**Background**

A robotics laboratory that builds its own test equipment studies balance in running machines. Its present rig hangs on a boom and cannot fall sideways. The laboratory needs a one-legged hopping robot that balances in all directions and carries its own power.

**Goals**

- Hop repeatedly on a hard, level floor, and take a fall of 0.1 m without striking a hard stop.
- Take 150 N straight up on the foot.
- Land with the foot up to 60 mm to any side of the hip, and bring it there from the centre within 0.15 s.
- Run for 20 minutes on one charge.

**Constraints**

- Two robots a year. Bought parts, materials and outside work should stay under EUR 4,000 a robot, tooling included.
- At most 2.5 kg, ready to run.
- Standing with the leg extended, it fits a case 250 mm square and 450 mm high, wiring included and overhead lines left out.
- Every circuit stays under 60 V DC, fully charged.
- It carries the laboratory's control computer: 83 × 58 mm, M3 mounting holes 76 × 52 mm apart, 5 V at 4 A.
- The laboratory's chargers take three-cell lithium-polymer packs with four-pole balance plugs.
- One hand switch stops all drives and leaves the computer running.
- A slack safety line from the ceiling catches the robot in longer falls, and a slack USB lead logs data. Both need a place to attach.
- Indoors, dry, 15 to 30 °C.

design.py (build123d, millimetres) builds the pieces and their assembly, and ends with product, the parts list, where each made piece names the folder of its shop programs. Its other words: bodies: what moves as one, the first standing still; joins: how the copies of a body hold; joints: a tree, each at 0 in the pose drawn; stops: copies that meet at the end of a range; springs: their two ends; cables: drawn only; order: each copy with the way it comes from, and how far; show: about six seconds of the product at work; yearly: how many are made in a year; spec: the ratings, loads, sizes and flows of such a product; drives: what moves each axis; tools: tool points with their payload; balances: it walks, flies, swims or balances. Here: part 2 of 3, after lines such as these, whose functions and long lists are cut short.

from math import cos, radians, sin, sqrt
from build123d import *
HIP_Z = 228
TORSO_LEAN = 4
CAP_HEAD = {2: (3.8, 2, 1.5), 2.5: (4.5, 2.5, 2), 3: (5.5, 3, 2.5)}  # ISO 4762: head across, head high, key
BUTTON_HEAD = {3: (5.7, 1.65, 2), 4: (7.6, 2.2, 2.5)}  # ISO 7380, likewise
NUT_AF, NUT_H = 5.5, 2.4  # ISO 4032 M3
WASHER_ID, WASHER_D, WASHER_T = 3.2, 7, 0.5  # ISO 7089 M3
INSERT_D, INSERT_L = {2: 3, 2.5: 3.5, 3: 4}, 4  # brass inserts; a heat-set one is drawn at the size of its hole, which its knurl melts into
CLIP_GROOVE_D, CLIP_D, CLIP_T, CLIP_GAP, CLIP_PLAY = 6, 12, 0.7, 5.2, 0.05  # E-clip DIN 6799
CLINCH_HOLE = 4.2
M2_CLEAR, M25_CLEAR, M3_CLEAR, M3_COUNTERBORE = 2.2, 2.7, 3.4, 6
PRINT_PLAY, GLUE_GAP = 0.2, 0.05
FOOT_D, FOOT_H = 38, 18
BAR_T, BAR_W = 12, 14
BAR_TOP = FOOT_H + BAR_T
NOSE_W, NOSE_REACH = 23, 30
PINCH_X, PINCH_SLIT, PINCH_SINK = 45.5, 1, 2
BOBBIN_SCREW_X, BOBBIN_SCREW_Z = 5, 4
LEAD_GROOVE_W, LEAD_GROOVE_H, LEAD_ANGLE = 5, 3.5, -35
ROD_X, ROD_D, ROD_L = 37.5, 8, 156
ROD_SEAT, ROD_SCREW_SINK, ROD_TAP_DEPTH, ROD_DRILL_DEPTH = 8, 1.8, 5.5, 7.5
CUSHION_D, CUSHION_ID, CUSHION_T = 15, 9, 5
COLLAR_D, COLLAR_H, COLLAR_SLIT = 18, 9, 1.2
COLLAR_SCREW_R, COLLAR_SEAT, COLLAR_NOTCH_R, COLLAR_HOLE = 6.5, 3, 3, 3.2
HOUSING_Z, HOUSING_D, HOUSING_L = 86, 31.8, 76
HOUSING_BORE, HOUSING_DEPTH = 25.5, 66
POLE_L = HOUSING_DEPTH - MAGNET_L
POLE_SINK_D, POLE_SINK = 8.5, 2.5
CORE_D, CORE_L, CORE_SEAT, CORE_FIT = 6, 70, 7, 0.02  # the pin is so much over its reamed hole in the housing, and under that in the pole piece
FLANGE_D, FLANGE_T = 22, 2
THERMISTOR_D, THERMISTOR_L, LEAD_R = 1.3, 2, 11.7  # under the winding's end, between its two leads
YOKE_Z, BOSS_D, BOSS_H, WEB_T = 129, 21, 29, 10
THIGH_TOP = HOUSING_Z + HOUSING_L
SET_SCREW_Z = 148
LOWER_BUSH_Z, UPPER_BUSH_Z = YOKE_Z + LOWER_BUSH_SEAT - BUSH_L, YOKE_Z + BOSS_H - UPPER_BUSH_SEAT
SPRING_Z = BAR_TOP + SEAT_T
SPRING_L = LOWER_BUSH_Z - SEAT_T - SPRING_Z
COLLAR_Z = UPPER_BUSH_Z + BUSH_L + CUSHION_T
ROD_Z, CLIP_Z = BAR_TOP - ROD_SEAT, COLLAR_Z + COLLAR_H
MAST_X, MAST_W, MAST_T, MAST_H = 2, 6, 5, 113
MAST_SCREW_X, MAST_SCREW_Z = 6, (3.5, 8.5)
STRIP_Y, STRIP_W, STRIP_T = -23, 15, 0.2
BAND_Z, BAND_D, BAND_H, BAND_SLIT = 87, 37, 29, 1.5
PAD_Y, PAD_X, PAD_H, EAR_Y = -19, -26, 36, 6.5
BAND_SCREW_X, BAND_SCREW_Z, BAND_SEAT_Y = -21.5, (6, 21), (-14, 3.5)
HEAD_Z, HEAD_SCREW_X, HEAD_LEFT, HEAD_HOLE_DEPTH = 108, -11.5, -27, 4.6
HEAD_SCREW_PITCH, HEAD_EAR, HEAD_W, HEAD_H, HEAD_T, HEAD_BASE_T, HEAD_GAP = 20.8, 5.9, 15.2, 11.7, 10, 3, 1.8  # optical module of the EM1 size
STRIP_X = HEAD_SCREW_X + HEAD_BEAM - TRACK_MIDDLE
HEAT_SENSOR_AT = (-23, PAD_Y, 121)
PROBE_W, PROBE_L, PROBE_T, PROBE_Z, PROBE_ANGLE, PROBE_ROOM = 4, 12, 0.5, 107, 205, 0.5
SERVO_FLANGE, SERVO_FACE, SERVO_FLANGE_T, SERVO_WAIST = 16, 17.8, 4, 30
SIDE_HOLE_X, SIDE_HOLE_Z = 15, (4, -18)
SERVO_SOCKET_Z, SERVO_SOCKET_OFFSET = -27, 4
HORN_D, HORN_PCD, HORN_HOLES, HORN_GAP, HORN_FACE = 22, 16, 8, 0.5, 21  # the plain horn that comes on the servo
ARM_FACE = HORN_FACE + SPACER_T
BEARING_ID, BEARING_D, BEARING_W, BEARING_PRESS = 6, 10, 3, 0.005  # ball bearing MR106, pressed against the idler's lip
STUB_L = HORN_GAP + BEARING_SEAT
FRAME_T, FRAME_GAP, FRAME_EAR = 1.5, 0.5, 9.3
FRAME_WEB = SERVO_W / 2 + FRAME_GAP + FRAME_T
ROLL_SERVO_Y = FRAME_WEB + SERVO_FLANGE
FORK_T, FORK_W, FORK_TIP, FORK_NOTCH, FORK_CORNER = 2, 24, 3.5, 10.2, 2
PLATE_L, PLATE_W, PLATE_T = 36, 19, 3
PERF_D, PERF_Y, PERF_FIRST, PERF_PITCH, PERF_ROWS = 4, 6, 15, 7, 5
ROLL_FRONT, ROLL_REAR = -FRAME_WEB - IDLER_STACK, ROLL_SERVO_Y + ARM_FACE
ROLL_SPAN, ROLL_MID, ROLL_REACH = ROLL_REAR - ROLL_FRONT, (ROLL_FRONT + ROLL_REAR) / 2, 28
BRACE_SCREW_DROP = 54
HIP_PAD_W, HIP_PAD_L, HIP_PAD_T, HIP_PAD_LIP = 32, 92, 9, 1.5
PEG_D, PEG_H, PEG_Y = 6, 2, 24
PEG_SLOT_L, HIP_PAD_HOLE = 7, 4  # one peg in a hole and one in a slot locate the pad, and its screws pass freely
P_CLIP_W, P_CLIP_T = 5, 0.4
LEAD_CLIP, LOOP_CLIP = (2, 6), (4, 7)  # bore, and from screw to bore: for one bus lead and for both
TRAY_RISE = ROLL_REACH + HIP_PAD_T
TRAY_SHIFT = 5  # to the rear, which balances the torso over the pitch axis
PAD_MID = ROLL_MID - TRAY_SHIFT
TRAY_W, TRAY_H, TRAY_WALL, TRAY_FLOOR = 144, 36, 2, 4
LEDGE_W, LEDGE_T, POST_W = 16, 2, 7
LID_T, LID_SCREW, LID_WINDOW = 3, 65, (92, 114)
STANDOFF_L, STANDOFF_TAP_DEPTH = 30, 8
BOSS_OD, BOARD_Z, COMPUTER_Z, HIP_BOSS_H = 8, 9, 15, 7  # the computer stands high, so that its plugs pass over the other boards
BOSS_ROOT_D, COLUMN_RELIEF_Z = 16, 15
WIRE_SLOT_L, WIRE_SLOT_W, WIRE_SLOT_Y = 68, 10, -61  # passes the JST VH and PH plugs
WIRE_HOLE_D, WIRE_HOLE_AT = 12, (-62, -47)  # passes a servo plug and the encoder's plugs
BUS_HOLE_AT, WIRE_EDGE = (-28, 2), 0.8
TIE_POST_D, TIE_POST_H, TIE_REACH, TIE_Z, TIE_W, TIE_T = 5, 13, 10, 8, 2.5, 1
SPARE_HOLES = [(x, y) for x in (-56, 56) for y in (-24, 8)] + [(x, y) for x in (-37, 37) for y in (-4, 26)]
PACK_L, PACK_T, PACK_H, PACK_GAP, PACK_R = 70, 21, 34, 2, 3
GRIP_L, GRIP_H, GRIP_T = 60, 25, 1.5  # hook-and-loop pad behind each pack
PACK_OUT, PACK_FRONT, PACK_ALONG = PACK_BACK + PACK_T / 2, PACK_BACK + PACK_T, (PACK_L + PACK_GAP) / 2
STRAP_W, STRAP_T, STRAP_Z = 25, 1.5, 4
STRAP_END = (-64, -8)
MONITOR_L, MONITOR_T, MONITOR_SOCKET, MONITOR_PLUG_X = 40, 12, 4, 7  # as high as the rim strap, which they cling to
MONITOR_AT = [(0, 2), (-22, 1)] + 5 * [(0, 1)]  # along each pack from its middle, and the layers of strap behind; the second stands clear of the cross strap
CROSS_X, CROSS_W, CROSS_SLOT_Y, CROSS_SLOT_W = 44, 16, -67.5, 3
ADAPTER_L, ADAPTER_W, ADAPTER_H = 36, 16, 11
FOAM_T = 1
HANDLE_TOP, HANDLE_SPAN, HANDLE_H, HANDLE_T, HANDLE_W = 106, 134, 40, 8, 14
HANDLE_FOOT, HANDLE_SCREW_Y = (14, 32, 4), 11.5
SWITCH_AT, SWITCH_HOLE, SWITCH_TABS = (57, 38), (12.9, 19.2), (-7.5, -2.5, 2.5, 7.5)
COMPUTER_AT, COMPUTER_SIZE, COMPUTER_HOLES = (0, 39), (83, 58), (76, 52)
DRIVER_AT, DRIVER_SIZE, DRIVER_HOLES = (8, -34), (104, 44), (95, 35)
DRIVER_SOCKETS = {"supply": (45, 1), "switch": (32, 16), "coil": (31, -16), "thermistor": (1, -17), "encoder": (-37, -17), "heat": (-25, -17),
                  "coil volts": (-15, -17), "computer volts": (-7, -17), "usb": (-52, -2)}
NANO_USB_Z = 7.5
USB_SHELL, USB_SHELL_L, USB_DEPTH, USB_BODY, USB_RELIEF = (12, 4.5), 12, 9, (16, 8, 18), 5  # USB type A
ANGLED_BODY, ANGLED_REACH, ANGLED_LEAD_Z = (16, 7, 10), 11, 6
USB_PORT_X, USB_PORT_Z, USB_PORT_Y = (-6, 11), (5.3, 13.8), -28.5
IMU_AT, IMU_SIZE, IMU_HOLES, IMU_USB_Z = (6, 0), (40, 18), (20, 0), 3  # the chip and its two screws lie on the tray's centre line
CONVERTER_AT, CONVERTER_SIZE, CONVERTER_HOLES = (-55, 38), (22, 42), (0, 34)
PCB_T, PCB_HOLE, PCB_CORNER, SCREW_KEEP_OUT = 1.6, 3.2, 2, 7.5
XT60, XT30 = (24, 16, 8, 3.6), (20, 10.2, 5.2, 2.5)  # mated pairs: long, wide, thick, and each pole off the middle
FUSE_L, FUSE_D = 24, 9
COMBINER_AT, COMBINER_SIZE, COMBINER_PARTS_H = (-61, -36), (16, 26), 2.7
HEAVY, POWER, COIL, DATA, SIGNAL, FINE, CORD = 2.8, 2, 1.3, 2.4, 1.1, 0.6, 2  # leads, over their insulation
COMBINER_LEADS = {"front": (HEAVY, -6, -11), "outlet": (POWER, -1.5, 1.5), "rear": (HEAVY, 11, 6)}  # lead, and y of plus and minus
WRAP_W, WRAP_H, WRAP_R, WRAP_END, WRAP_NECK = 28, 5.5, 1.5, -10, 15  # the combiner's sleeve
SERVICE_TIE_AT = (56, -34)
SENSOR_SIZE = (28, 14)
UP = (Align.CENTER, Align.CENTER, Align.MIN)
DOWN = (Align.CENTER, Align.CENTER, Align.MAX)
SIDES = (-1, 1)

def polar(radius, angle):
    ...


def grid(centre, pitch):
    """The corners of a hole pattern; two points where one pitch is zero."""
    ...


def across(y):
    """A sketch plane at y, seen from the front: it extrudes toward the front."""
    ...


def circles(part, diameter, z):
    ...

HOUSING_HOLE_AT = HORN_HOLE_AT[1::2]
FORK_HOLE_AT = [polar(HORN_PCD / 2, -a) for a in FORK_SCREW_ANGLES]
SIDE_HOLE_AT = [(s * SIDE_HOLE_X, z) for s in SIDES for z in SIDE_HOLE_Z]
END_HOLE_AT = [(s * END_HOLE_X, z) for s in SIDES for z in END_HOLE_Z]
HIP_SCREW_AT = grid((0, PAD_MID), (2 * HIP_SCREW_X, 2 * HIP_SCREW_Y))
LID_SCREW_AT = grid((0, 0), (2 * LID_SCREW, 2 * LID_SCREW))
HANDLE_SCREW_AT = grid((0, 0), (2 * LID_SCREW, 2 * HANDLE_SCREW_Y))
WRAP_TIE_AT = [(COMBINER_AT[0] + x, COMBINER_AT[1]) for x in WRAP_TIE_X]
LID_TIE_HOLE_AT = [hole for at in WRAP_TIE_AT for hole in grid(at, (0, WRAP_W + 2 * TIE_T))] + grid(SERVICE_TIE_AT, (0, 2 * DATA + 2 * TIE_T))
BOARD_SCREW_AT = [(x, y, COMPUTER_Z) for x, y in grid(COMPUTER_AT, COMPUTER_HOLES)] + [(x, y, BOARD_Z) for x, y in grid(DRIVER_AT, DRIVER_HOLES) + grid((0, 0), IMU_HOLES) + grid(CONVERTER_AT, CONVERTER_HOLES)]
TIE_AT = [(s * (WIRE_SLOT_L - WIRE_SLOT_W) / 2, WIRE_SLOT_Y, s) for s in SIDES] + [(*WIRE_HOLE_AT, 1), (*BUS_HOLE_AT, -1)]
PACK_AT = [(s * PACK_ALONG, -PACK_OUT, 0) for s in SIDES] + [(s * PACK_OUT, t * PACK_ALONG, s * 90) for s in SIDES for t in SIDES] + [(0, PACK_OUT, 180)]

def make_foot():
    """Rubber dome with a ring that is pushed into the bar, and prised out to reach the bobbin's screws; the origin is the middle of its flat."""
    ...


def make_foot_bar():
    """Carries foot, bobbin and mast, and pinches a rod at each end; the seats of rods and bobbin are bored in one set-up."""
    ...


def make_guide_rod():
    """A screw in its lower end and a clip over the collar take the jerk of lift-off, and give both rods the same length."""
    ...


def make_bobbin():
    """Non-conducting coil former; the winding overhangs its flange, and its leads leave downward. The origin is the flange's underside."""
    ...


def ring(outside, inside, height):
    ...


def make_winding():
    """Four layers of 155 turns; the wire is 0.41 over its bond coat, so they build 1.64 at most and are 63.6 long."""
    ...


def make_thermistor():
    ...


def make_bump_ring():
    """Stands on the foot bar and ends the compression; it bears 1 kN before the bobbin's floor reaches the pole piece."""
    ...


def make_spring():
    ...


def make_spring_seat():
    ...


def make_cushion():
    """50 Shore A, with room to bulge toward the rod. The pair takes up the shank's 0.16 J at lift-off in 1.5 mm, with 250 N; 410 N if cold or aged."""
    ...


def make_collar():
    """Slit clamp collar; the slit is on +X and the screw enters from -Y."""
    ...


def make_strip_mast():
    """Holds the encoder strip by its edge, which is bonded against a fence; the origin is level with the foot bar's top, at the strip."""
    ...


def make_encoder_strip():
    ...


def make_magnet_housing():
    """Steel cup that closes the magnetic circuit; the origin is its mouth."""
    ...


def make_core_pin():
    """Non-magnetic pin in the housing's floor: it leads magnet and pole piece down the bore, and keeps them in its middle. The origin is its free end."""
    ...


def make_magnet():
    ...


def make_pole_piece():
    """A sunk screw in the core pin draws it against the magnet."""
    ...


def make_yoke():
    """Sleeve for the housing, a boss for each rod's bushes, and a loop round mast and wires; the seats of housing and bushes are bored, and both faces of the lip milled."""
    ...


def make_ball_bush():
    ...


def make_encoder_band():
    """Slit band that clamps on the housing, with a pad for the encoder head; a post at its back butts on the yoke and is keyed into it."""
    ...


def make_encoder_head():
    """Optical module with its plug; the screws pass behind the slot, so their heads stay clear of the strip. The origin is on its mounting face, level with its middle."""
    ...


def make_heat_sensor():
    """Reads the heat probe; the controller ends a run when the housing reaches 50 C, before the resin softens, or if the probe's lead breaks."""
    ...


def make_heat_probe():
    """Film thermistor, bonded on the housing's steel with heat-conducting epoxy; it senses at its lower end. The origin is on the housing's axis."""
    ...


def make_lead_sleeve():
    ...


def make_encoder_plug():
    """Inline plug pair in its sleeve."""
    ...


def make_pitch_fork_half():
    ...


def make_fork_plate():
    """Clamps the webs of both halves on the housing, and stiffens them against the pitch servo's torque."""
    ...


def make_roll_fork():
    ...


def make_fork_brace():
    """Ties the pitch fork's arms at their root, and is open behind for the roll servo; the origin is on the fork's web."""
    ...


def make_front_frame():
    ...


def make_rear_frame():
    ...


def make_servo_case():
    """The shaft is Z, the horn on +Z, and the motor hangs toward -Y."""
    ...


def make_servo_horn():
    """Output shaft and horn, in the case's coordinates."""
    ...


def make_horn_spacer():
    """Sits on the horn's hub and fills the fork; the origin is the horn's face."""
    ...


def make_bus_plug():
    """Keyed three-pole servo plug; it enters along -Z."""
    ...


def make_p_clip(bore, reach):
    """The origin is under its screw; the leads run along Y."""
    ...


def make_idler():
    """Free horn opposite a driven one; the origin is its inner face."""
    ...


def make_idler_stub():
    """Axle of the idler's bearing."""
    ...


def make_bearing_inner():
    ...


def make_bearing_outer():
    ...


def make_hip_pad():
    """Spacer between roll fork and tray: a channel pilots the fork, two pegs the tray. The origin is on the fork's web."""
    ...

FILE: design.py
def make_tray():
    """Open box for the boards, with ledges and corner posts outside for the packs."""
    inside = TRAY_W - 2 * TRAY_WALL
    with BuildPart() as tray:
        with BuildSketch():
            wall, rim = TRAY_W / 2, TRAY_W / 2 + LEDGE_W
            half = [(wall, -rim), (rim, -wall), (rim, wall - POST_W), (wall, wall), (PACK_L / 2 + POST_W, rim)]
            Polygon(*half, *[(-x, y) for x, y in reversed(half)], align=None)
        extrude(amount=LEDGE_T)
        with BuildSketch():
            Rectangle(TRAY_W, TRAY_W)
            with Locations(*[(s * (TRAY_W + POST_W - 2) / 2, -(TRAY_W + POST_W - 2) / 2) for s in SIDES]):
                RectangleRounded(POST_W, POST_W, 1)
            with Locations(*[(s * (PACK_L + PACK_GAP + POST_W) / 2, TRAY_W / 2 + POST_W / 2 - 1) for s in SIDES]):
                RectangleRounded(POST_W, POST_W + 2, 1)
        extrude(amount=TRAY_H)
        with BuildSketch(Plane.XY.offset(TRAY_FLOOR)):
            Rectangle(inside, inside)
            with Locations(*[(x * (LID_SCREW + 3) / LID_SCREW, y) for x, y in HANDLE_SCREW_AT]):
                SlotOverall(BOSS_OD + 6, BOSS_OD, mode=Mode.SUBTRACT)
        extrude(amount=TRAY_H, mode=Mode.SUBTRACT)
        # the handle's front right column grows out of the wall, clear of the driver board's boss
        with BuildSketch(across(-HANDLE_SCREW_Y)):
            face, reach = inside / 2, BOSS_OD + 2
            Polygon((face - reach, TRAY_FLOOR), (face, TRAY_FLOOR), (face, COLUMN_RELIEF_Z), (face - reach, COLUMN_RELIEF_Z + reach), align=None)
        extrude(amount=BOSS_OD, both=True, mode=Mode.SUBTRACT)
        # ways out for the wires, with broken edges, and a post beside each to tie them to
        with BuildSketch():
            with Locations((0, WIRE_SLOT_Y)):
                SlotOverall(WIRE_SLOT_L, WIRE_SLOT_W)
            with Locations(WIRE_HOLE_AT, BUS_HOLE_AT):
                Circle(WIRE_HOLE_D / 2)
        extrude(amount=TRAY_FLOOR, mode=Mode.SUBTRACT)
        chamfer([e for face in tray.faces().filter_by(Axis.Z) if face.center().Z < TRAY_H / 2 for wire in face.inner_wires() for e in wire.edges()], WIRE_EDGE)
        with Locations(*[(x + side * TIE_REACH, y) for x, y, side in TIE_AT]):
            Cylinder(TIE_POST_D / 2, TIE_POST_H, align=UP)
        # bosses for the lid's standoffs, the hip and the boards
        with BuildSketch():
            with Locations(*[(x * (LID_SCREW + 1) / LID_SCREW, y * (LID_SCREW + 1) / LID_SCREW) for x, y in LID_SCREW_AT]):
                RectangleRounded(BOSS_OD + 2, BOSS_OD + 2, 1)
        extrude(amount=TRAY_H - STANDOFF_L)
        # the floor flexes at each hop while the boards hold the bosses' tops, so these are cones, with broad layers at the root
        with BuildPart():
            with Locations(*[(x, y, TRAY_FLOOR) for x, y in HIP_SCREW_AT]):
                Cone(BOSS_ROOT_D / 2, BOSS_OD / 2 + 0.5, HIP_BOSS_H - TRAY_FLOOR, align=UP)
            for x, y, z in BOARD_SCREW_AT:
                with Locations((x, y, TRAY_FLOOR)):
                    Cone(BOSS_ROOT_D / 2, BOSS_OD / 2, z - TRAY_FLOOR, align=UP)
            Box(inside, inside, TRAY_H, align=UP, mode=Mode.INTERSECT)
        with Locations(*BOARD_SCREW_AT):
            Hole(INSERT_D[3] / 2)
        # the hip's inserts go in from above, so that their screws draw them onto a step
        with Locations(*[(x, y, HIP_BOSS_H) for x, y in HIP_SCREW_AT]):
            CounterBoreHole(M3_CLEAR / 2, INSERT_D[3] / 2, INSERT_L)
        with Locations(*[(x, y, TRAY_H) for x, y in HANDLE_SCREW_AT]):
            Hole(INSERT_D[3] / 2, INSERT_L + 3)
        with BuildSketch():
            with Locations((0, PAD_MID - PEG_Y)):
                Circle(PEG_D / 2)
            with Locations((0, PAD_MID + PEG_Y)):
                SlotOverall(PEG_SLOT_L, PEG_D, rotation=90)
            with Locations(*SPARE_HOLES, *LID_SCREW_AT):
                Circle(M3_CLEAR / 2)
            with Locations((CROSS_X, CROSS_SLOT_Y)):
                SlotCenterToCenter(CROSS_W, CROSS_SLOT_W)
        extrude(amount=BOARD_Z, mode=Mode.SUBTRACT)
    return tray.part


def make_lid():
    """A frame: the wiring rises through its window."""
    with BuildPart() as lid:
        with BuildSketch():
            RectangleRounded(TRAY_W, TRAY_W, 3)
            RectangleRounded(*LID_WINDOW, 10, mode=Mode.SUBTRACT)
            with Locations(*LID_SCREW_AT, *HANDLE_SCREW_AT, *LID_TIE_HOLE_AT):
                Circle(M3_CLEAR / 2, mode=Mode.SUBTRACT)
            with Locations((CROSS_X, CROSS_SLOT_Y)):
                SlotOverall(CROSS_W + 2 * CROSS_SLOT_W, CROSS_SLOT_W, mode=Mode.SUBTRACT)
            with Locations(SWITCH_AT):
                Rectangle(*SWITCH_HOLE, mode=Mode.SUBTRACT)
        extrude(amount=LID_T)
    return lid.part


def make_handle():
    """Bridge over the wiring, to carry the robot by and to tie the safety line to."""
    with BuildPart() as handle:
        with BuildSketch(Plane.XZ) as arch:
            Polygon((-HANDLE_SPAN / 2, 0), (HANDLE_SPAN / 2, 0), (HANDLE_TOP / 2, HANDLE_H), (-HANDLE_TOP / 2, HANDLE_H), align=None)
            span, top = HANDLE_SPAN / 2 - HANDLE_T, HANDLE_TOP / 2 - HANDLE_T + 3
            Polygon((-span, 0), (span, 0), (top, HANDLE_H - HANDLE_T), (-top, HANDLE_H - HANDLE_T), align=None, mode=Mode.SUBTRACT)
            fillet([v for v in arch.vertices() if v.Y > 1], 4)
        extrude(amount=HANDLE_W / 2, both=True)
        chamfer([e for e in handle.faces().filter_by(Axis.Y).edges() if e.center().Z > 1], 1)
        with BuildSketch():
            with Locations(*[(s * (LID_SCREW - 1), 0) for s in SIDES]):
                RectangleRounded(*HANDLE_FOOT[:2], 3)
            with Locations(*HANDLE_SCREW_AT):
                Circle(M3_CLEAR / 2, mode=Mode.SUBTRACT)
        extrude(amount=HANDLE_FOOT[2])
    return handle.part


def make_pack():
    with BuildPart() as pack:
        with BuildSketch():
            RectangleRounded(PACK_L, PACK_T, PACK_R)
        extrude(amount=PACK_H)
        fillet(pack.faces().filter_by(Axis.Z).edges(), 1.5)
    return pack.part


def make_pack_pad():
    """Hook tape on the tray's wall and loop tape on the pack, mated, in the pack's coordinates; it keeps the jerk of lift-off from working the pack up."""
    with BuildPart() as pad:
        with Locations((0, PACK_T / 2, PACK_H / 2)):
            Box(GRIP_L, GRIP_T, GRIP_H, align=(Align.CENTER, Align.MIN, Align.CENTER))
    return pad.part


def make_rim_strap():
    """Hook-and-loop band drawn tight round all packs, with a buckle at each front corner and its free end laid over the front."""
    side, end = PACK_FRONT - PACK_R, PACK_L + PACK_GAP / 2 - PACK_R
    half = [(end, -side), (side, -end), (side, end), (PACK_L / 2 - PACK_R, side)]
    with BuildPart() as strap:
        with BuildSketch():
            for radius, mode in ((PACK_R + STRAP_T, Mode.ADD), (PACK_R, Mode.SUBTRACT)):
                with BuildSketch(mode=mode):
                    Polygon(*half, *[(-x, y) for x, y in reversed(half)], align=None)
                    offset(amount=radius)
        extrude(amount=STRAP_W)
        with BuildSketch(across(-side - PACK_R - STRAP_T)) as tongue:
            with Locations((sum(STRAP_END) / 2, STRAP_W / 2)):
                Rectangle(STRAP_END[1] - STRAP_END[0], STRAP_W)
            chamfer(tongue.vertices().group_by(Axis.X)[0], 7)
            fillet(tongue.vertices().group_by(Axis.X)[0] + tongue.vertices().group_by(Axis.X)[1], 8)
        extrude(amount=STRAP_T)
        corner = (side + end) / sqrt(2) + PACK_R
        with Locations((0, 0, STRAP_W / 2)):
            with PolarLocations(corner + STRAP_T, 2, -135, 180):
                Box(2 * STRAP_T, 12, STRAP_W + 5)
                with Locations((STRAP_T, 0, 0)):
                    Box(STRAP_T, 2, STRAP_W, mode=Mode.SUBTRACT)
    return strap.part


def make_cross_strap():
    """Holds the bus adapter on the right front pack; it passes through slots in lid and floor."""
    front, rear = -PACK_FRONT - STRAP_T, CROSS_SLOT_Y - STRAP_T / 2
    top = LEDGE_T + PACK_H + FOAM_T + ADAPTER_H
    edge = [(front, STRAP_Z - 1), (-TRAY_W / 2 - LEDGE_W - 2, 0), (rear, 0), (rear, TRAY_H + LID_T + 1), (ADAPTER_W / 2 - PACK_OUT, top), (-ADAPTER_W / 2 - PACK_OUT, top), (front, TRAY_H)]
    with BuildPart() as strap:
        with BuildSketch(Plane.YZ):
            Polygon(*edge, align=None)
            offset(amount=STRAP_T)
            Polygon(*edge, align=None, mode=Mode.SUBTRACT)
        extrude(amount=CROSS_W / 2, both=True)
    return strap.part


def make_cable_tie():
    # Round a bundle at the origin and a post on +X; it is drawn tight on each bundle, and shown at the largest
    with BuildPart() as tie:
        with BuildSketch():
            with Locations((TIE_REACH / 2, 0)):
                SlotCenterToCenter(TIE_REACH, TIE_POST_D + 2 * TIE_T)
                SlotCenterToCenter(TIE_REACH, TIE_POST_D, mode=Mode.SUBTRACT)
            with Locations((TIE_REACH + (TIE_POST_D + TIE_T) / 2, 0)):
                Rectangle(3.5, 4, align=(Align.MIN, Align.CENTER))
        extrude(amount=TIE_W)
    return tie.part


def make_lid_tie(width, height, corner):
    """Through two holes in the lid and over what lies on it, with its head underneath; the origin is on the lid's top."""
    with BuildPart() as tie:
        with BuildSketch(Plane.YZ):
            with Locations((0, (height - LID_T) / 2)):
                RectangleRounded(width + 2 * TIE_T, height + LID_T + 2 * TIE_T, 2 * TIE_T)
            with BuildSketch(mode=Mode.SUBTRACT) as room:
                with Locations((0, (height - LID_T) / 2)):
                    Rectangle(width, height + LID_T)
                fillet(room.vertices().group_by(Axis.Y)[-1], corner)
            with Locations((0, -LID_T)):
                Rectangle(4, 3.5, align=(Align.CENTER, Align.MAX))
        extrude(amount=TIE_W / 2, both=True)
    return tie.part


def make_foam_pad():
    """Keeps the adapter's edges off the pack's pouch."""
    with BuildPart() as pad:
        Box(ADAPTER_L, ADAPTER_W, FOAM_T, align=DOWN)
    return pad.part


def make_bus_adapter():
    with BuildPart() as adapter:
        with BuildSketch():
            RectangleRounded(ADAPTER_L, ADAPTER_W, 2)
        extrude(amount=ADAPTER_H)
        chamfer(adapter.faces().sort_by(Axis.Z)[-1].edges(), 1)
    return adapter.part


def module(size, holes, parts):
    """A board: holes are x and y; parts are x, y, width, depth and height."""
    with BuildPart() as board:
        with BuildSketch():
            RectangleRounded(*size, PCB_CORNER)
            for hole in holes:
                with Locations(hole):
                    Circle(PCB_HOLE / 2, mode=Mode.SUBTRACT)
        extrude(amount=PCB_T)
        for x, y, width, depth, height in parts:
            with Locations((x, y, PCB_T)):
                Box(width, depth, height, align=UP)
    return board.part


def make_driver_board():
    return module(DRIVER_SIZE, grid((0, 0), DRIVER_HOLES), [])


def make_computer():
    """Single-board computer: finned heat sink, network socket, two USB stacks, supply socket and header."""
    fins = [(-14 + 4 * k, 10, 1.2, 32, 14) for k in range(8)]
    stacks = [(x, USB_PORT_Y + 17 / 2, 14, 17, 15.5) for x in USB_PORT_X]
    with BuildPart() as computer:
        add(module(COMPUTER_SIZE, grid((0, 0), COMPUTER_HOLES), [(0, 10, 32, 32, 4), *fins, (-25, -18, 16, 21, 13.5), *stacks, (-34, 8, 14, 9, 11), (35, 2, 5, 32, 6)]))
        with BuildSketch(across(USB_PORT_Y)):
            with Locations(*[(x, z) for x in USB_PORT_X for z in USB_PORT_Z]):
                Rectangle(*(v + PRINT_PLAY for v in USB_SHELL))
        extrude(amount=-USB_DEPTH, mode=Mode.SUBTRACT)
    return computer.part


def make_usb_plug():
    """Type A plug with its moulded grip; the origin is its tip, and it enters along -Z."""
    with BuildPart() as plug:
        Box(*USB_SHELL, USB_SHELL_L, align=UP)
        with BuildSketch(Plane.XY.offset(USB_SHELL_L)):
            RectangleRounded(*USB_BODY[:2], 2)
        extrude(amount=USB_BODY[2])
        with Locations((0, 0, USB_SHELL_L + USB_BODY[2])):
            Cone(3, 2, USB_RELIEF, align=UP)
    return plug.part


def make_angled_plug():
    # Small USB plug whose lead leaves sideways, along +X; the origin is the socket's mouth, and the shell inside it is left off
    with BuildPart() as plug:
        with BuildSketch():
            with Locations((ANGLED_REACH, 0)):
                RectangleRounded(*ANGLED_BODY[:2], 2, align=(Align.MAX, Align.CENTER))
        extrude(amount=ANGLED_BODY[2])
        with Locations(Location((ANGLED_REACH, 0, ANGLED_LEAD_Z), (0, 90, 0))):
            Cone(2.5, 1.8, USB_RELIEF, align=UP)
    return plug.part


def make_inertial_sensor():
    """The USB socket opens at its right end."""
    return module(IMU_SIZE, grid((-IMU_AT[0], 0), IMU_HOLES), [(-IMU_AT[0], 0, 12, 12, 2), (IMU_SIZE[0] / 2 - 3, 0, 6, 8, 2.8)])


def make_converter():
    return module(CONVERTER_SIZE, grid((0, 0), CONVERTER_HOLES), [(0, 0, 12, 12, 7), (0, -10, 18, 6, 9), (0, 10, 18, 6, 9)])


def make_pack_combiner():
    """Each pack's current passes a fuse and an ideal diode to the outlet; all six leads are soldered along the right edge."""
    return module(COMBINER_SIZE, [], [part for s in SIDES for part in ((-4, s * 6, 3, 6, COMBINER_PARTS_H), (2, s * 5, 5, 6, 1))])


def make_combiner_sleeve():
    """Shrunk over the combiner and its joints; its adhesive fills the neck, which grips each lead by the insulation and keeps the poles apart. The origin is under the board's middle."""
    with BuildPart() as sleeve:
        with BuildSketch(Plane.YZ.offset(WRAP_END)):
            RectangleRounded(WRAP_W, WRAP_H, WRAP_R, align=(Align.CENTER, Align.MIN))
        extrude(amount=WRAP_NECK - WRAP_END)
        with BuildSketch(Plane.YZ.offset(COMBINER_SIZE[0] / 2)):
            with Locations((0, WRAP_H / 2)):
                Rectangle(COMBINER_SIZE[1], PCB_T + COMBINER_PARTS_H)
        extrude(amount=WRAP_END - WRAP_NECK, mode=Mode.SUBTRACT)
        with BuildSketch(Plane.YZ):
            for diameter, *pair in COMBINER_LEADS.values():
                with Locations(*[(y, WRAP_H / 2) for y in pair]):
                    Circle(diameter / 2)
        extrude(amount=WRAP_NECK, mode=Mode.SUBTRACT)
    return sleeve.part


def make_stop_switch():
    with BuildPart() as switch:
        Box(21, 15, 2, align=UP)
        Box(19, 12.7, 11, align=DOWN)
        with Locations(*[(x, 0, -11) for x in SWITCH_TABS]):
            Box(0.8, 4.8, 6, align=DOWN)
        with BuildSketch(Plane.XZ):
            Polygon((-10.1, -LID_T), (-9.5, -9), (9.5, -9), (10.1, -LID_T), align=None)
        extrude(amount=2, both=True)
        with BuildSketch(Plane.XZ):
            Polygon((-8, 2), (8, 2), (8, 5), (0, 3.3), (-8, 3), align=None)
        extrude(amount=5, both=True)
    return switch.part


def plug_pair(length, width, thickness):
    """Mated pair along X, its poles side by side along Z, keyed by two bevels."""
    with BuildPart() as plug:
        with BuildSketch(Plane.YZ) as section:
            Rectangle(thickness, width)
            chamfer(section.vertices().group_by(Axis.Y)[0], 0.3 * thickness)
            fillet(section.vertices().group_by(Axis.Y)[-1], 0.8)
        extrude(amount=length / 2, both=True)
        with BuildSketch(Plane.YZ.offset(length / 6)):
            Rectangle(thickness + 1, width + 1)
            add(offset(section.sketch_local, -0.4, mode=Mode.PRIVATE), mode=Mode.SUBTRACT)
        extrude(amount=0.4, mode=Mode.SUBTRACT)
        with Locations(*[(t * length / 3, s * thickness / 2, 1) for s in SIDES for t in SIDES]):
            Box(length / 6, 0.8, width / 2, mode=Mode.SUBTRACT)
    return plug.part


def make_power_plug():
    return plug_pair(*XT60[:3])


def make_rail_plug():
    """The coil rail's plug is of another size, so that its 50 V mate with nothing that takes 12."""
    return plug_pair(*XT30[:3])


def make_balance_plug():
    with BuildPart() as plug:
        Box(12, 4, 7.5)
        with Locations((-3.5, -2, 0), (3.5, -2, 0)):
            Box(1, 1.6, 6)
    return plug.part


def make_cell_monitor():
    """Sounds when any cell of its pack runs low; the balance plug enters from above. The origin is at the foot of its back, which bears hook tape."""
    with BuildPart() as monitor:
        Box(MONITOR_L, MONITOR_T, STRAP_W, align=(Align.CENTER, Align.MAX, Align.MIN))
        chamfer(monitor.faces().sort_by(Axis.Y)[0].edges(), 1)
        with Locations((MONITOR_PLUG_X, -MONITOR_T / 2, STRAP_W)):
            Box(12 + PRINT_PLAY, 4 + PRINT_PLAY, MONITOR_SOCKET, align=DOWN, mode=Mode.SUBTRACT)
        # two grooves for the plug's ribs
        with Locations(*[(MONITOR_PLUG_X + s * 3.5, -MONITOR_T / 2 - 2, STRAP_W) for s in SIDES]):
            Box(1 + PRINT_PLAY, 1.6 + PRINT_PLAY, MONITOR_SOCKET, align=DOWN, mode=Mode.SUBTRACT)
    return monitor.part


def make_voltage_sensor():
    with BuildPart() as board:
        with BuildSketch():
            RectangleRounded(*SENSOR_SIZE, 1)
        extrude(amount=1.2)
        with Locations((3, 0, 0), (-4, 0, 0)):
            Box(3, 5, 2.2, align=UP)
    return board.part


def make_fuse_holder():
    with BuildPart() as holder:
        Cylinder(FUSE_D / 2, FUSE_L, rotation=(0, 90, 0))
        chamfer(holder.edges().filter_by(GeomType.CIRCLE), 1.5)
    return holder.part


def make_usb_coupling():
    """Socket of the service lead, with the logging cable's plug in it."""
    with BuildPart() as coupling:
        with BuildSketch():
            RectangleRounded(12, 8, 2)
        extrude(amount=-20)
        with BuildSketch():
            RectangleRounded(8, 4, 1)
        extrude(amount=2)
        with BuildSketch(Plane.XY.offset(2)):
            RectangleRounded(10, 7, 2)
        extrude(amount=17)
        with Locations((0, 0, -20)):
            Cone(2, 3.5, 9, align=DOWN)
        with Locations((0, 0, 19)):
            Cone(3.2, 2, 9, align=UP)
    return coupling.part


# ================================================================ fasteners
def screw(d, length, head_d, head_h, key, crown):
    with BuildPart() as body:
        Cylinder(d / 2, length, align=DOWN)
        Cylinder(head_d / 2, head_h, align=UP)
        chamfer(circles(body, d, -length), 0.12 * d)
        fillet(circles(body, head_d, head_h), crown)
        with BuildSketch(Plane.XY.offset(head_h)):
            RegularPolygon(key / 2, 6, major_radius=False)
        extrude(amount=-0.55 * head_h, mode=Mode.SUBTRACT)
    return body.part


def make_cap_screw(d, length):
    return screw(d, length, *CAP_HEAD[d], 0.1 * d)


def make_button_screw(length, d=3):
    return screw(d, length, *BUTTON_HEAD[d], d / 2)


def make_set_screw():
    with BuildPart() as body:
        Cylinder(3 / 2, 4, align=DOWN)
        chamfer(circles(body, 3, -4), 0.36)
        with BuildSketch():
            RegularPolygon(0.75, 6, major_radius=False)
        extrude(amount=-1.5, mode=Mode.SUBTRACT)
    return body.part


def make_nut():
    with BuildPart() as nut:
        with BuildSketch():
            RegularPolygon(NUT_AF / 2, 6, major_radius=False)
            Circle(3 / 2, mode=Mode.SUBTRACT)
        extrude(amount=NUT_H)
    return nut.part


def make_standoff():
    with BuildPart() as standoff:
        with BuildSketch():
            RegularPolygon(NUT_AF / 2, 6, major_radius=False)
        extrude(amount=STANDOFF_L)
        with Locations((0, 0, STANDOFF_L), (0, 0, STANDOFF_TAP_DEPTH)):
            Cylinder(3 / 2, STANDOFF_TAP_DEPTH, align=DOWN, mode=Mode.SUBTRACT)
    return standoff.part


def make_washer():
    return ring(WASHER_D, WASHER_ID, WASHER_T)


def make_clip():
    with BuildPart() as clip:
        with BuildSketch():
            Circle(CLIP_D / 2)
            Circle(CLIP_GROOVE_D / 2, mode=Mode.SUBTRACT)
            Rectangle(CLIP_D, CLIP_GAP, align=(Align.MIN, Align.CENTER), mode=Mode.SUBTRACT)
        extrude(amount=CLIP_T)
    return clip.part


def make_insert(d):
    with BuildPart() as insert:
        Cylinder(INSERT_D[d] / 2, INSERT_L, align=DOWN)
        Hole(d / 2)
    return insert.part


def make_clinch_nut():
    with BuildPart() as nut:
        Cylinder(6.3 / 2, 1.5, align=UP)
        Cylinder(CLINCH_HOLE / 2, 0.9, align=DOWN)
        Hole(3 / 2)
    return nut.part


# ================================================================ places
def facing(point, way):
    """A place whose Z points along way."""
    return Location(Plane(point, x_dir=(0, 1, 0) if way[0] else (1, 0, 0), z_dir=way))


LEFT, RIGHT, FRONT, REAR, BELOW, ABOVE = (-1, 0, 0), (1, 0, 0), (0, -1, 0), (0, 1, 0), (0, 0, -1), (0, 0, 1)
HIP = Pos(0, 0, HIP_Z)
LEANED = HIP * Rot(0, TORSO_LEAN, 0)
TORSO = LEANED * Pos(0, TRAY_SHIFT, TRAY_RISE)
LID = TORSO * Pos(0, 0, TRAY_H + LID_T)
PITCH_SERVO = HIP * facing((0, 0, 0), RIGHT)
ROLL_SERVO = HIP * Location(Plane((0, ROLL_SERVO_Y, 0), x_dir=LEFT, z_dir=REAR))
ROLL_HORN = LEANED * facing((0, ROLL_SERVO_Y, 0), REAR)
IDLER_SEATS = [HIP * facing((-SERVO_FACE, 0, 0), LEFT), LEANED * facing((0, -FRAME_WEB, 0), FRONT)]
COLLARS = [Pos(s * ROD_X, 0, COLLAR_Z) * Rot(0, 0, turn) for s, turn in zip(SIDES, (-90, -45))]
BUS_PLUGS = [servo * facing((s * (SERVO_WAIST / 2 - 4), SERVO_SOCKET_Z, SERVO_SOCKET_OFFSET), (s, 0, 0)) for servo, s in ((PITCH_SERVO, -1), (ROLL_SERVO, 1))]
# The pitch servo's lead is clipped under the cross frames' lower left screws
LEAD_CLIPS = [HIP * Location(Plane((-SERVO_FLANGE - FRAME_T, s * SIDE_HOLE_X, SIDE_HOLE_Z[1]), x_dir=BELOW, z_dir=LEFT)) for s in SIDES]
LOOP_CLIP_PLACE = ROLL_SERVO * Pos(SIDE_HOLE_X, SIDE_HOLE_Z[1], SERVO_FLANGE)
SIDE_SCREWS = [HIP * facing((s * (SERVO_FLANGE + FRAME_T), y, z), (s, 0, 0)) * Pos(0, 0, 2 * P_CLIP_T if (s, z) == (-1, SIDE_HOLE_Z[1]) else 0) for s in SIDES for y, z in SIDE_HOLE_AT]
ADAPTER = TORSO * Pos(CROSS_X, -PACK_OUT, LEDGE_T + PACK_H + FOAM_T)
PACKS = [TORSO * Pos(x, y, LEDGE_T) * Rot(0, 0, turn) for x, y, turn in PACK_AT]
# Each pack's monitor and the balance plug in it, measured from the tray
MONITORS = [Pos(x, y, STRAP_Z) * Rot(0, 0, turn) * Pos(along, -PACK_T / 2 - layers * STRAP_T, 0) for (x, y, turn), (along, layers) in zip(PACK_AT, MONITOR_AT)]
BALANCE_PLUGS = [place * Pos(MONITOR_PLUG_X, -MONITOR_T / 2, STRAP_W - MONITOR_SOCKET + 3.75) for place in MONITORS]

# lower left, upper left, lower right and upper right port of the computer; the controller's socket and the inertial sensor's
USB_PLUGS = [facing((COMPUTER_AT[0] + x, COMPUTER_AT[1] + USB_PORT_Y + USB_DEPTH, COMPUTER_Z + z), FRONT) for x in USB_PORT_X for z in USB_PORT_Z]
ANGLED_PLUGS = [facing((DRIVER_AT[0] + DRIVER_SOCKETS["usb"][0], DRIVER_AT[1] + DRIVER_SOCKETS["usb"][1], BOARD_Z + NANO_USB_Z), LEFT),
                facing((IMU_AT[0] + IMU_SIZE[0] / 2, IMU_AT[1], BOARD_Z + IMU_USB_Z), RIGHT) * Rot(0, 0, 90)]
# middle of each plug pair over the tray, then its heading, rise and twist; seven for the packs, then the computer's, the servos' and the coil's rail
PLUG_AT = [(-47, -66, 66, 100, 0, 0), (2, -42, 76, 180, 0, 70), (-86, -20, 71, -5, 0, 0), (-25, -80, 58, -5, 25, 0), (33, -57, 73, 185, 0, 0), (35, 24, 78, 170, 35, 0), (-15, 17, 91, 180, -35, 0),
           (-4, -28, 55, 0, 0, 60), (-29, 31, 85, 180, -35, 0), (11, -74, 60, -70, 0, 20)]
COMPUTER_RAIL, SERVO_RAIL, COIL_RAIL = 8, 9, 10
PLUGS = [Pos(x, y, z) * Rot(0, 0, heading) * Rot(0, -rise, 0) * Rot(twist, 0, 0) for x, y, z, heading, rise, twist in PLUG_AT]
# Like the plugs, the voltage sensors, the fuse holders and the USB coupling hang on their leads.
SENSORS = [Pos(-51, 5, 102), Pos(62, 20, 76) * Rot(0, 50, 0) * Rot(0, 0, 180)]  # for the coil's rail and the computer's
FUSE_AT = [(-5, 44, 56), (-52, -21, 76)]  # for the servos' rail and the coil's
USB_AT = (72, -49, 108)
ENCODER_PLUG = Pos(-29, -24, 84) * Rot(0, -15, 0)
LEAD_SLEEVES = [Pos(-23, -23, 147) * Rot(0, 0, 15) * Rot(0, -65, 0), Pos(-19, -15, 147) * Rot(25, 0, 0)]  # on the encoder's bundle and the heat sensor's


def heading(place, way):
    return tuple(round(v, 6) for v in (Rot(*place.orientation) * Pos(*way)).position)


if __name__ == "__main__":
    foot_bar, rod, spring, seat, cushion, collar, bush = make_foot_bar(), make_guide_rod(), make_spring(), make_spring_seat(), make_cushion(), make_collar(), make_ball_bush()
    case, horn, idler, stub, inner, outer = make_servo_case(), make_servo_horn(), make_idler(), make_idler_stub(), make_bearing_inner(), make_bearing_outer()
    pack, power_plug, balance_plug, bus_plug = make_pack(), make_power_plug(), make_balance_plug(), make_bus_plug()
    nut, washer, tie, fork_half, monitor = make_nut(), make_washer(), make_cable_tie(), make_pitch_fork_half(), make_cell_monitor()
    pack_pad, usb_plug, angled_plug, sensor, fuse_holder, spacer, clip = make_pack_pad(), make_usb_plug(), make_angled_plug(), make_voltage_sensor(), make_fuse_holder(), make_horn_spacer(), make_clip()
    mast_insert, head_insert, insert = (make_insert(d) for d in INSERT_D)
    standoff, wrap_tie, lead_clip, lead_sleeve = make_standoff(), make_lid_tie(WRAP_W, WRAP_H, WRAP_R), make_p_clip(*LEAD_CLIP), make_lead_sleeve()
    m2x6, m25x6, m25x14 = make_cap_screw(2, 6), make_cap_screw(2.5, 6), make_cap_screw(2.5, 14)
    m3x8, m3x10, m3x12, m3x20 = (make_cap_screw(3, n) for n in (8, 10, 12, 20))
    b6, b8, b10, b12, b18 = (make_button_screw(n) for n in (6, 8, 10, 12, 18))
    pinch_z, brace_z = FOOT_H + BAR_T / 2, HIP_Z - BRACE_SCREW_DROP
    assembly = Compound(children=[
        TORSO * make_tray(),  # Tray-1
        LID * Pos(0, 0, -LID_T) * make_lid(),  # Lid-1
        LID * make_handle(),  # Handle-1
        *[place * pack for place in PACKS],  # Pack
        *[place * pack_pad for place in PACKS],  # Pack pad
        TORSO * Pos(0, 0, STRAP_Z) * make_rim_strap(),  # Rim strap-1
        TORSO * Pos(CROSS_X, 0, 0) * make_cross_strap(),  # Cross strap-1
        ADAPTER * make_bus_adapter(),  # Bus adapter-1
        ADAPTER * make_foam_pad(),  # Foam pad-1
        TORSO * Pos(*COMPUTER_AT, COMPUTER_Z) * make_computer(),  # Computer-1
        *[TORSO * place * usb_plug for place in USB_PLUGS],  # USB plug
        TORSO * ANGLED_PLUGS[0] * angled_plug,  # Controller plug-1
        TORSO * ANGLED_PLUGS[1] * angled_plug,  # Sensor plug-1
        TORSO * Pos(*DRIVER_AT, BOARD_Z) * make_driver_board(),  # Driver board-1
        TORSO * Pos(*IMU_AT, BOARD_Z) * make_inertial_sensor(),  # Inertial sensor-1
        TORSO * Pos(*CONVERTER_AT, BOARD_Z) * make_converter(),  # Converter-1
        LID * Pos(*SWITCH_AT) * Rot(0, 0, 90) * make_stop_switch(),  # Stop switch-1
        *[TORSO * place * power_plug for place in PLUGS[:-1]],  # Power plug
        TORSO * PLUGS[-1] * make_rail_plug(),  # Rail plug-1
        *[TORSO * place * monitor for place in MONITORS],  # Cell monitor
        *[TORSO * place * balance_plug for place in BALANCE_PLUGS],  # Balance plug
        *[TORSO * place * sensor for place in SENSORS],  # Voltage sensor
        *[TORSO * Pos(*at) * fuse_holder for at in FUSE_AT],  # Fuse holder
        LID * Pos(*COMBINER_AT, (WRAP_H - PCB_T - COMBINER_PARTS_H) / 2) * make_pack_combiner(),  # Pack combiner-1
        LID * Pos(*COMBINER_AT) * make_combiner_sleeve(),  # Combiner sleeve-1
        *[LID * Pos(*at) * wrap_tie for at in WRAP_TIE_AT],  # Combiner tie
        LID * Pos(*SERVICE_TIE_AT) * make_lid_tie(2 * DATA, DATA, DATA / 2),  # Service tie-1
        TORSO * Pos(*USB_AT) * make_usb_coupling(),  # USB coupling-1
        *[TORSO * Pos(x, y, TIE_Z) * Rot(0, 0, 90 - 90 * side) * tie for x, y, side in TIE_AT],  # Cable tie
        *[TORSO * Pos(x, y, HIP_BOSS_H) * insert for x, y in HIP_SCREW_AT],  # Insert
        *[TORSO * Pos(x, y, z) * insert for x, y, z in BOARD_SCREW_AT],  # Insert
        *[TORSO * Pos(x, y, TRAY_H) * insert for x, y in HANDLE_SCREW_AT],  # Insert
        *[TORSO * Pos(x, y, TRAY_H - STANDOFF_L) * standoff for x, y in LID_SCREW_AT],  # Standoff
        *[TORSO * facing((x, y, 0), BELOW) * b12 for x, y in LID_SCREW_AT],  # Floor screw
        *[TORSO * Pos(x, y, z + PCB_T) * b6 for x, y, z in BOARD_SCREW_AT],  # Board screw
        *[LID * Pos(x, y) * b8 for x, y in LID_SCREW_AT],  # Lid screw
        *[LID * Pos(x, y, HANDLE_FOOT[2]) * b12 for x, y in HANDLE_SCREW_AT],  # Handle screw
        LEANED * Pos(0, ROLL_MID, ROLL_REACH) * make_hip_pad(),  # Hip pad-1
        LEANED * Location(Plane((0, ROLL_MID, 0), x_dir=REAR, z_dir=BELOW)) * make_roll_fork(),  # Roll fork-1
        *[TORSO * facing((x, y, -HIP_PAD_T - FORK_T), BELOW) * b18 for x, y in HIP_SCREW_AT],  # Hip screw
        *[LEANED * facing((x, y + s * FORK_T, -z), (0, s, 0)) * m2x6 for s, y in zip(SIDES, (ROLL_FRONT, ROLL_REAR)) for x, z in FORK_HOLE_AT],  # Horn screw
        *[HIP * facing((s * (ARM_FACE + FORK_T), y, z), (s, 0, 0)) * m2x6 for s in SIDES for y, z in FORK_HOLE_AT],  # Horn screw
        *[place * case for place in (PITCH_SERVO, ROLL_SERVO)],  # Servo case
        *[place * horn for place in (PITCH_SERVO, ROLL_HORN)],  # Servo horn
        *[place * Pos(0, 0, HORN_FACE) * spacer for place in (PITCH_SERVO, ROLL_HORN)],  # Horn spacer
        *[place * bus_plug for place in BUS_PLUGS],  # Bus plug
        HIP * Pos(0, -FRAME_WEB) * make_front_frame(),  # Front frame-1
        HIP * Pos(0, FRAME_WEB) * Rot(0, 0, 180) * make_rear_frame(),  # Rear frame-1
        HIP * facing((0, FRAME_T - FRAME_WEB, 0), REAR) * make_clinch_nut(),  # Clinch nut-1
        *[HIP * facing((x, FRAME_WEB - FRAME_T, z), FRONT) * m25x6 for x, z in END_HOLE_AT],  # Frame screw
        *[place * m25x6 for place in SIDE_SCREWS],  # Frame screw
        *[place * lead_clip for place in LEAD_CLIPS],  # Lead clip
        LOOP_CLIP_PLACE * make_p_clip(*LOOP_CLIP),  # Loop clip-1
        LOOP_CLIP_PLACE * Pos(0, 0, 2 * P_CLIP_T) * m25x6,  # Frame screw-13
        *[place * stub for place in IDLER_SEATS],  # Idler stub
        *[place * Pos(0, 0, HORN_GAP) * idler for place in IDLER_SEATS],  # Idler
        *[place * Pos(0, 0, STUB_L - BEARING_W) * inner for place in IDLER_SEATS],  # Bearing inner ring
        *[place * Pos(0, 0, STUB_L - BEARING_W) * outer for place in IDLER_SEATS],  # Bearing outer ring
        *[place * Pos(0, 0, STUB_L) * washer for place in IDLER_SEATS],  # Idler washer
        *[place * Pos(0, 0, STUB_L + WASHER_T) * b8 for place in IDLER_SEATS],  # Idler screw
        *[HIP * Rot(0, 0, turn) * fork_half for turn in (0, 180)],  # Pitch fork half
        Pos(0, 0, THIGH_TOP + FORK_T) * make_fork_plate(),  # Fork plate-1
        Pos(0, 0, THIGH_TOP + FORK_T) * make_fork_brace(),  # Fork brace-1
        *[facing((s * ARM_FACE, t * PERF_Y, brace_z), (s, 0, 0)) * insert for s in SIDES for t in SIDES],  # Insert
        *[facing((s * (ARM_FACE + FORK_T), t * PERF_Y, brace_z), (s, 0, 0)) * b6 for s in SIDES for t in SIDES],  # Brace screw
        *[Pos(x, y, THIGH_TOP + FORK_T + PLATE_T) * b10 for x, y in HOUSING_HOLE_AT],  # Housing screw
        Pos(0, 0, YOKE_Z) * make_yoke(),  # Yoke-1
        facing((0, -(HOUSING_D + PRINT_PLAY) / 2 - INSERT_L, SET_SCREW_Z), FRONT) * insert,  # Yoke insert-1
        facing((0, -HOUSING_D / 2 - 4, SET_SCREW_Z), FRONT) * make_set_screw(),  # Set screw-1
        *[Pos(s * ROD_X, 0, z) * bush for z in (LOWER_BUSH_Z, UPPER_BUSH_Z) for s in SIDES],  # Ball bush
        Pos(0, 0, HOUSING_Z) * make_magnet_housing(),  # Magnet housing-1
        Pos(0, 0, HOUSING_Z + HOUSING_DEPTH + CORE_SEAT - CORE_L) * make_core_pin(),  # Core pin-1
        Pos(0, 0, HOUSING_Z + POLE_L) * make_magnet(),  # Magnet-1
        Pos(0, 0, HOUSING_Z) * make_pole_piece(),  # Pole piece-1
        facing((0, 0, HOUSING_Z + POLE_SINK), BELOW) * make_button_screw(8, 4),  # Core screw-1
        Pos(0, 0, BAND_Z) * make_encoder_band(),  # Encoder band-1
        *[facing((BAND_SCREW_X, y, BAND_Z + z), way) * m3x20 for y, z, way in zip(BAND_SEAT_Y, BAND_SCREW_Z, (FRONT, REAR))],  # Band screw
        *[facing((BAND_SCREW_X, y, BAND_Z + z), way) * Rot(0, 0, 30) * nut for y, z, way in zip(reversed(BAND_SEAT_Y), BAND_SCREW_Z, (REAR, FRONT))],  # Nut
        *[facing((HEAD_SCREW_X, PAD_Y, HEAD_Z + s * HEAD_SCREW_PITCH / 2), FRONT) * head_insert for s in SIDES],  # Head insert
        Pos(0, PAD_Y, HEAD_Z) * make_encoder_head(),  # Encoder head-1
        *[facing((HEAD_SCREW_X, PAD_Y - HEAD_T, HEAD_Z + s * HEAD_SCREW_PITCH / 2), FRONT) * m25x14 for s in SIDES],  # Encoder screw
        facing(HEAT_SENSOR_AT, FRONT) * make_heat_sensor(),  # Heat sensor-1
        Pos(0, 0, PROBE_Z) * Rot(0, 0, PROBE_ANGLE) * make_heat_probe(),  # Heat probe-1
        *[place * lead_sleeve for place in LEAD_SLEEVES],  # Lead sleeve
        ENCODER_PLUG * make_encoder_plug(),  # Encoder plug-1
        *[Pos(s * ROD_X, 0, z) * seat for z in (BAR_TOP, SPRING_Z + SPRING_L) for s in SIDES],  # Spring seat
        *[Pos(s * ROD_X, 0, SPRING_Z) * spring for s in SIDES],  # Spring
        Pos(0, 0, FOOT_H) * foot_bar,  # Foot bar-1
        Pos(0, 0, FOOT_H) * make_foot(),  # Foot-1
        *[Pos(s * ROD_X, 0, ROD_Z) * rod for s in SIDES],  # Guide rod
        *[facing((s * ROD_X, 0, FOOT_H + ROD_SCREW_SINK), BELOW) * b6 for s in SIDES],  # Rod screw
        *[facing((s * PINCH_X, PINCH_SINK - BAR_W / 2, pinch_z), FRONT) * m3x12 for s in SIDES],  # Pinch screw
        *[facing((s * PINCH_X, BAR_W / 2 - NUT_H - PRINT_PLAY, pinch_z), REAR) * nut for s in SIDES],  # Nut
        Pos(0, 0, BAR_TOP) * make_bobbin(),  # Bobbin-1
        *[facing((s * BOBBIN_SCREW_X, 0, FOOT_H + BOBBIN_SCREW_Z), BELOW) * m3x10 for s in SIDES],  # Bobbin screw
        Pos(0, 0, BAR_TOP + FLANGE_T) * make_winding(),  # Winding-1
        Pos(*polar(LEAD_R, LEAD_ANGLE), BAR_TOP + FLANGE_T) * make_thermistor(),  # Thermistor-1
        Pos(0, 0, BAR_TOP) * make_bump_ring(),  # Bump ring-1
        Pos(0, STRIP_Y, BAR_TOP) * make_strip_mast(),  # Strip mast-1
        *[facing((MAST_SCREW_X, STRIP_Y - MAST_T, FOOT_H + z), FRONT) * mast_insert for z in MAST_SCREW_Z],  # Mast insert
        *[facing((MAST_SCREW_X, -NOSE_REACH, FOOT_H + z), FRONT) * m2x6 for z in MAST_SCREW_Z],  # Mast screw
        Pos(STRIP_X, STRIP_Y, BAR_TOP) * make_encoder_strip(),  # Encoder strip-1
        *[Pos(s * ROD_X, 0, COLLAR_Z - CUSHION_T) * cushion for s in SIDES],  # Cushion
        *[place * collar for place in COLLARS],  # Collar
        *[place * facing((COLLAR_SCREW_R, -COLLAR_SEAT, COLLAR_H / 2), FRONT) * m3x8 for place in COLLARS],  # Collar screw
        *[Pos(s * ROD_X, 0, CLIP_Z) * Rot(0, 0, 90) * clip for s in SIDES],  # Rod clip
    ])


# ================================================================ product
def copies(name, first, last=None):
    return [f"{name}-{k}" for k in range(first, (last or first) + 1)]


def made(folder, material, finish, **more):
    return {"folder": folder, "material": material, "finish": finish, **more}


def bought(name, material, finish, grams, **more):
    return {"bought": name, "material": material, "finish": finish, "grams": grams, **more}


def tapped(d, pitch, holes, start, end):
    return [{"male": False, "d": d, "pitch": pitch, "from": [x, y, start], "to": [x, y, end]} for x, y in holes]


def glue_in_insert(d, pitch, grams):
    return bought(f"glue-in brass threaded bush M{d}, {INSERT_D[d]} x {INSERT_L}", "brass", "brass", grams, threads=tapped(d, pitch, [(0, 0)], 0, -INSERT_L))


def put(names, way=None, travel=30, **more):
    return {"put": names if isinstance(names, list) else [names], **({"from": list(way), "travel": travel} if way else {}), **more}


def plug_in(name, place, depth):
    """A plug is lowered in front of its socket, and pushed home."""
    return put(name, path=[heading(TORSO * place, (0, 0, depth)), heading(TORSO, (0, 0, TRAY_H))])


def idler_steps(k, way):
    inward = [-v for v in way]
    return [{"group": f"idler {k}", "steps": [put(f"Idler-{k}"), put([f"Bearing inner ring-{k}", f"Bearing outer ring-{k}"], inward, 10), put(f"Idler stub-{k}", inward, 10)]},
            put(f"@idler {k}", way, 15), put(f"Idler washer-{k}", way, 10), put(f"Idler screw-{k}", way, 20)]


# ================================================================ wiring
# Coil rail, 44.4 V; 2 A in a usual stance, 5.7 A at most, 6.5 A on a full charge: packs 3, 5, 4 and 1 in series, with an inline 5 A fuse at the string's plus; the rail plug,
#   the driver board's 2.5 A time-lag fuse with a damping capacitor and a clamp for plugging in, the stop switch's first pole, the H-bridge with its shunt, and two leads to the winding.
# Servo rail, 11.1 V, 2.6 A peak: pack 6, plug 9, inline 5 A fuse, the stop switch's second pole, the bus adapter, and a three-core bus lead to each servo.
# Computer rail, 11.1 V, 2 A: packs 2 and 7, each through its own 5 A fuse and ideal diode in the pack combiner; plug 8 and the converter, which gives the computer 5 V, 4 A.
# Logic, 12 V, 0.5 A: the driver board's regulator, ahead of the switch, feeds gate drivers, cut-out and controller. The controller's 5 V feed encoder and heat sensor, each by four wires;
#   two more join the heat sensor to its probe on the housing. At the board the encoder has a JST PH plug of four poles, the heat sensor one of five.
# The thermistor's two wires run between the coil's leads to the driver board, which opens the bridge at 100 C or if they break, whatever the controller does.
# The packs are bare, and come off to be charged on their balance leads. The voltage sensors, each behind a fuse, and the servos report the three rails; a run ends at 3.5 V a cell.
# A monitor on each pack's balance plug, with no wire to the other packs, sounds when any cell falls to 3.3 V.
# USB joins the computer to driver board, inertial sensor, bus adapter and service socket. No axis has a brake.
RED, DARK, YELLOW, BLUE, WHITE = "#d8402c rubber", "black rubber", "#d9c85a rubber", "#3c3f9a rubber", "#e6e8ea rubber"
PLUS, MINUS, IN, OUT = 1, -1, -1, 1
HANDLE_Z = TRAY_H + LID_T + HANDLE_H
FRAMES = {"torso": TORSO, "hip": Location(), "thigh": Location(), "shank": Location()}


def on(body, *points):
    """Points that move with a link: the torso's are measured from the tray, the others from the foot's tip."""
    return [(body, (FRAMES[body] * Pos(*point)).position, None) for point in points]


def end(body, point, way):
    """A terminal, and the way that a lead leaves it."""
    at = (FRAMES[body] * Pos(*point)).position
    return body, at, ((FRAMES[body] * Pos(*point) * Pos(*way)).position - at).normalized()


def terminal(place, point, way):
    """A terminal of a piece that is placed in the torso."""
    return end("torso", (place * Pos(*point)).position, heading(place, way))


def pole(plug, side, sign=0):
    length, _, _, off_middle = XT30 if plug == COIL_RAIL else XT60
    return terminal(PLUGS[plug - 1], (side * length / 2, 0, sign * off_middle), (side, 0, 0))


def socket(name, shift=0, height=8):
    x, y = DRIVER_SOCKETS[name]
    return end("torso", (DRIVER_AT[0] + x + shift, DRIVER_AT[1] + y, BOARD_Z + PCB_T + height), ABOVE)


def switch_tab(k):
    return end("torso", (SWITCH_AT[0] - 2.4, SWITCH_AT[1] + SWITCH_TABS[k], TRAY_H + LID_T - 14.5), LEFT)


def pack_top(x, y, way):
    return end("torso", (x, y, LEDGE_T + PACK_H), way)


def lead(d, finish, first, way, last):
    stops = [first, *way, last]
    chords = [(b[1] - a[1]).normalized() for a, b in zip(stops, stops[1:])]
    headings = [first[2], *((a + b).normalized() if stop[2] is None else stop[2] for stop, a, b in zip(way, chords, chords[1:])), -last[2]]
    return {"d": d, "finish": finish, "through": [[body, [round(v, 2) for v in at], [round(v, 3) for v in heading]] for (body, at, _), heading in zip(stops, headings)]}


def ribbon(d, finishes, first, way, last):
    """Leads side by side; first and last list their terminals."""
    start, finish = ((ends[0][1] - ends[-1][1]).normalized() for ends in (first, last))
    apart = [(start * (len(way) - k) + finish * (k + 1)).normalized() * d * 1.1 for k in range(len(way))]
    middle = (len(finishes) - 1) / 2
    return [lead(d, colour, first[i], [(body, at + step * (middle - i), along) for (body, at, along), step in zip(way, apart)], last[i]) for i, colour in enumerate(finishes)]


def poles(plug, side):
    return [pole(plug, side, sign) for sign in (PLUS, MINUS)]


def pack_leads(plug, x, y, gap, way, *points):
    return ribbon(HEAVY, (RED, DARK), [pack_top(x + s * gap[0], y + s * gap[1], way) for s in (PLUS, MINUS)], on("torso", *points), poles(plug, IN))


def encoder_plug(x, y):
    return end("thigh", (ENCODER_PLUG * Pos(x, y, 9)).position, heading(ENCODER_PLUG, ABOVE))


def bus_terminal(k, way):
    return end("hip", (BUS_PLUGS[k] * Pos(0, 0, 6.5)).position, way)


def heat_sensor(z):
    return end("thigh", (HEAT_SENSOR_AT[0] + 4, PAD_Y - 0.7, HEAT_SENSOR_AT[2] + z), (0.8, -0.2, 0.6))


def encoder_head(y, z):
    return end("thigh", (HEAD_LEFT, PAD_Y - HEAD_T / 2 + y, HEAD_Z + z), LEFT)


def winding_end(side):
    """The winding's leads, with the thermistor's between them."""
    return end("shank", (*polar(LEAD_R, LEAD_ANGLE + 7 * side), BAR_TOP + FLANGE_T - (0 if side else THERMISTOR_L)), (*polar(0 if side else 0.5, LEAD_ANGLE), -1))


def adapter(side, y, z):
    return end("torso", (CROSS_X + side * ADAPTER_L / 2, y - PACK_OUT, LEDGE_T + PACK_H + z), (side, 0, 0))


def on_board(at, x, y, z, way, height=BOARD_Z):
    return end("torso", (at[0] + x, at[1] + y, height + PCB_T + z), way)


def usb_plug_end(k):
    return terminal(USB_PLUGS[k], (0, 0, USB_SHELL_L + USB_BODY[2] + USB_RELIEF), ABOVE)


def angled_plug_end(k):
    return terminal(ANGLED_PLUGS[k], (ANGLED_REACH + USB_RELIEF, 0, ANGLED_LEAD_Z), RIGHT)


def fuse_end(k, side):
    return terminal(Pos(*FUSE_AT[k]), (side * FUSE_L / 2, 0, 0), (side, 0, 0))


def combiner_leads(name, plug, side, *points):
    """A pair from the combiner's edge, straight through the sleeve's neck, to a plug."""
    d, *pair = COMBINER_LEADS[name]
    edge, neck = ([terminal(Pos(*COMBINER_AT, TRAY_H + LID_T), (x, y, WRAP_H / 2), RIGHT) for y in pair] for x in (COMBINER_SIZE[0] / 2, WRAP_NECK))
    return [lead(d, colour, edge[i], [neck[i], *on("torso", *points[i])], poles(plug, side)[i]) for i, colour in enumerate((RED, DARK))]


def held(body, place, *points):
    """A straight run through a clip, tie or sleeve, between two points in its coordinates."""
    first, last = ((place * Pos(*point)).position for point in points)
    return [(body, at, (last - first).normalized()) for at in (first, last)]


def in_clip(place, size, shift=0, way=1):
    bore, reach = size
    return held("hip", place, *[(reach + shift, -way * s * P_CLIP_W / 2, P_CLIP_T + bore / 2) for s in SIDES])
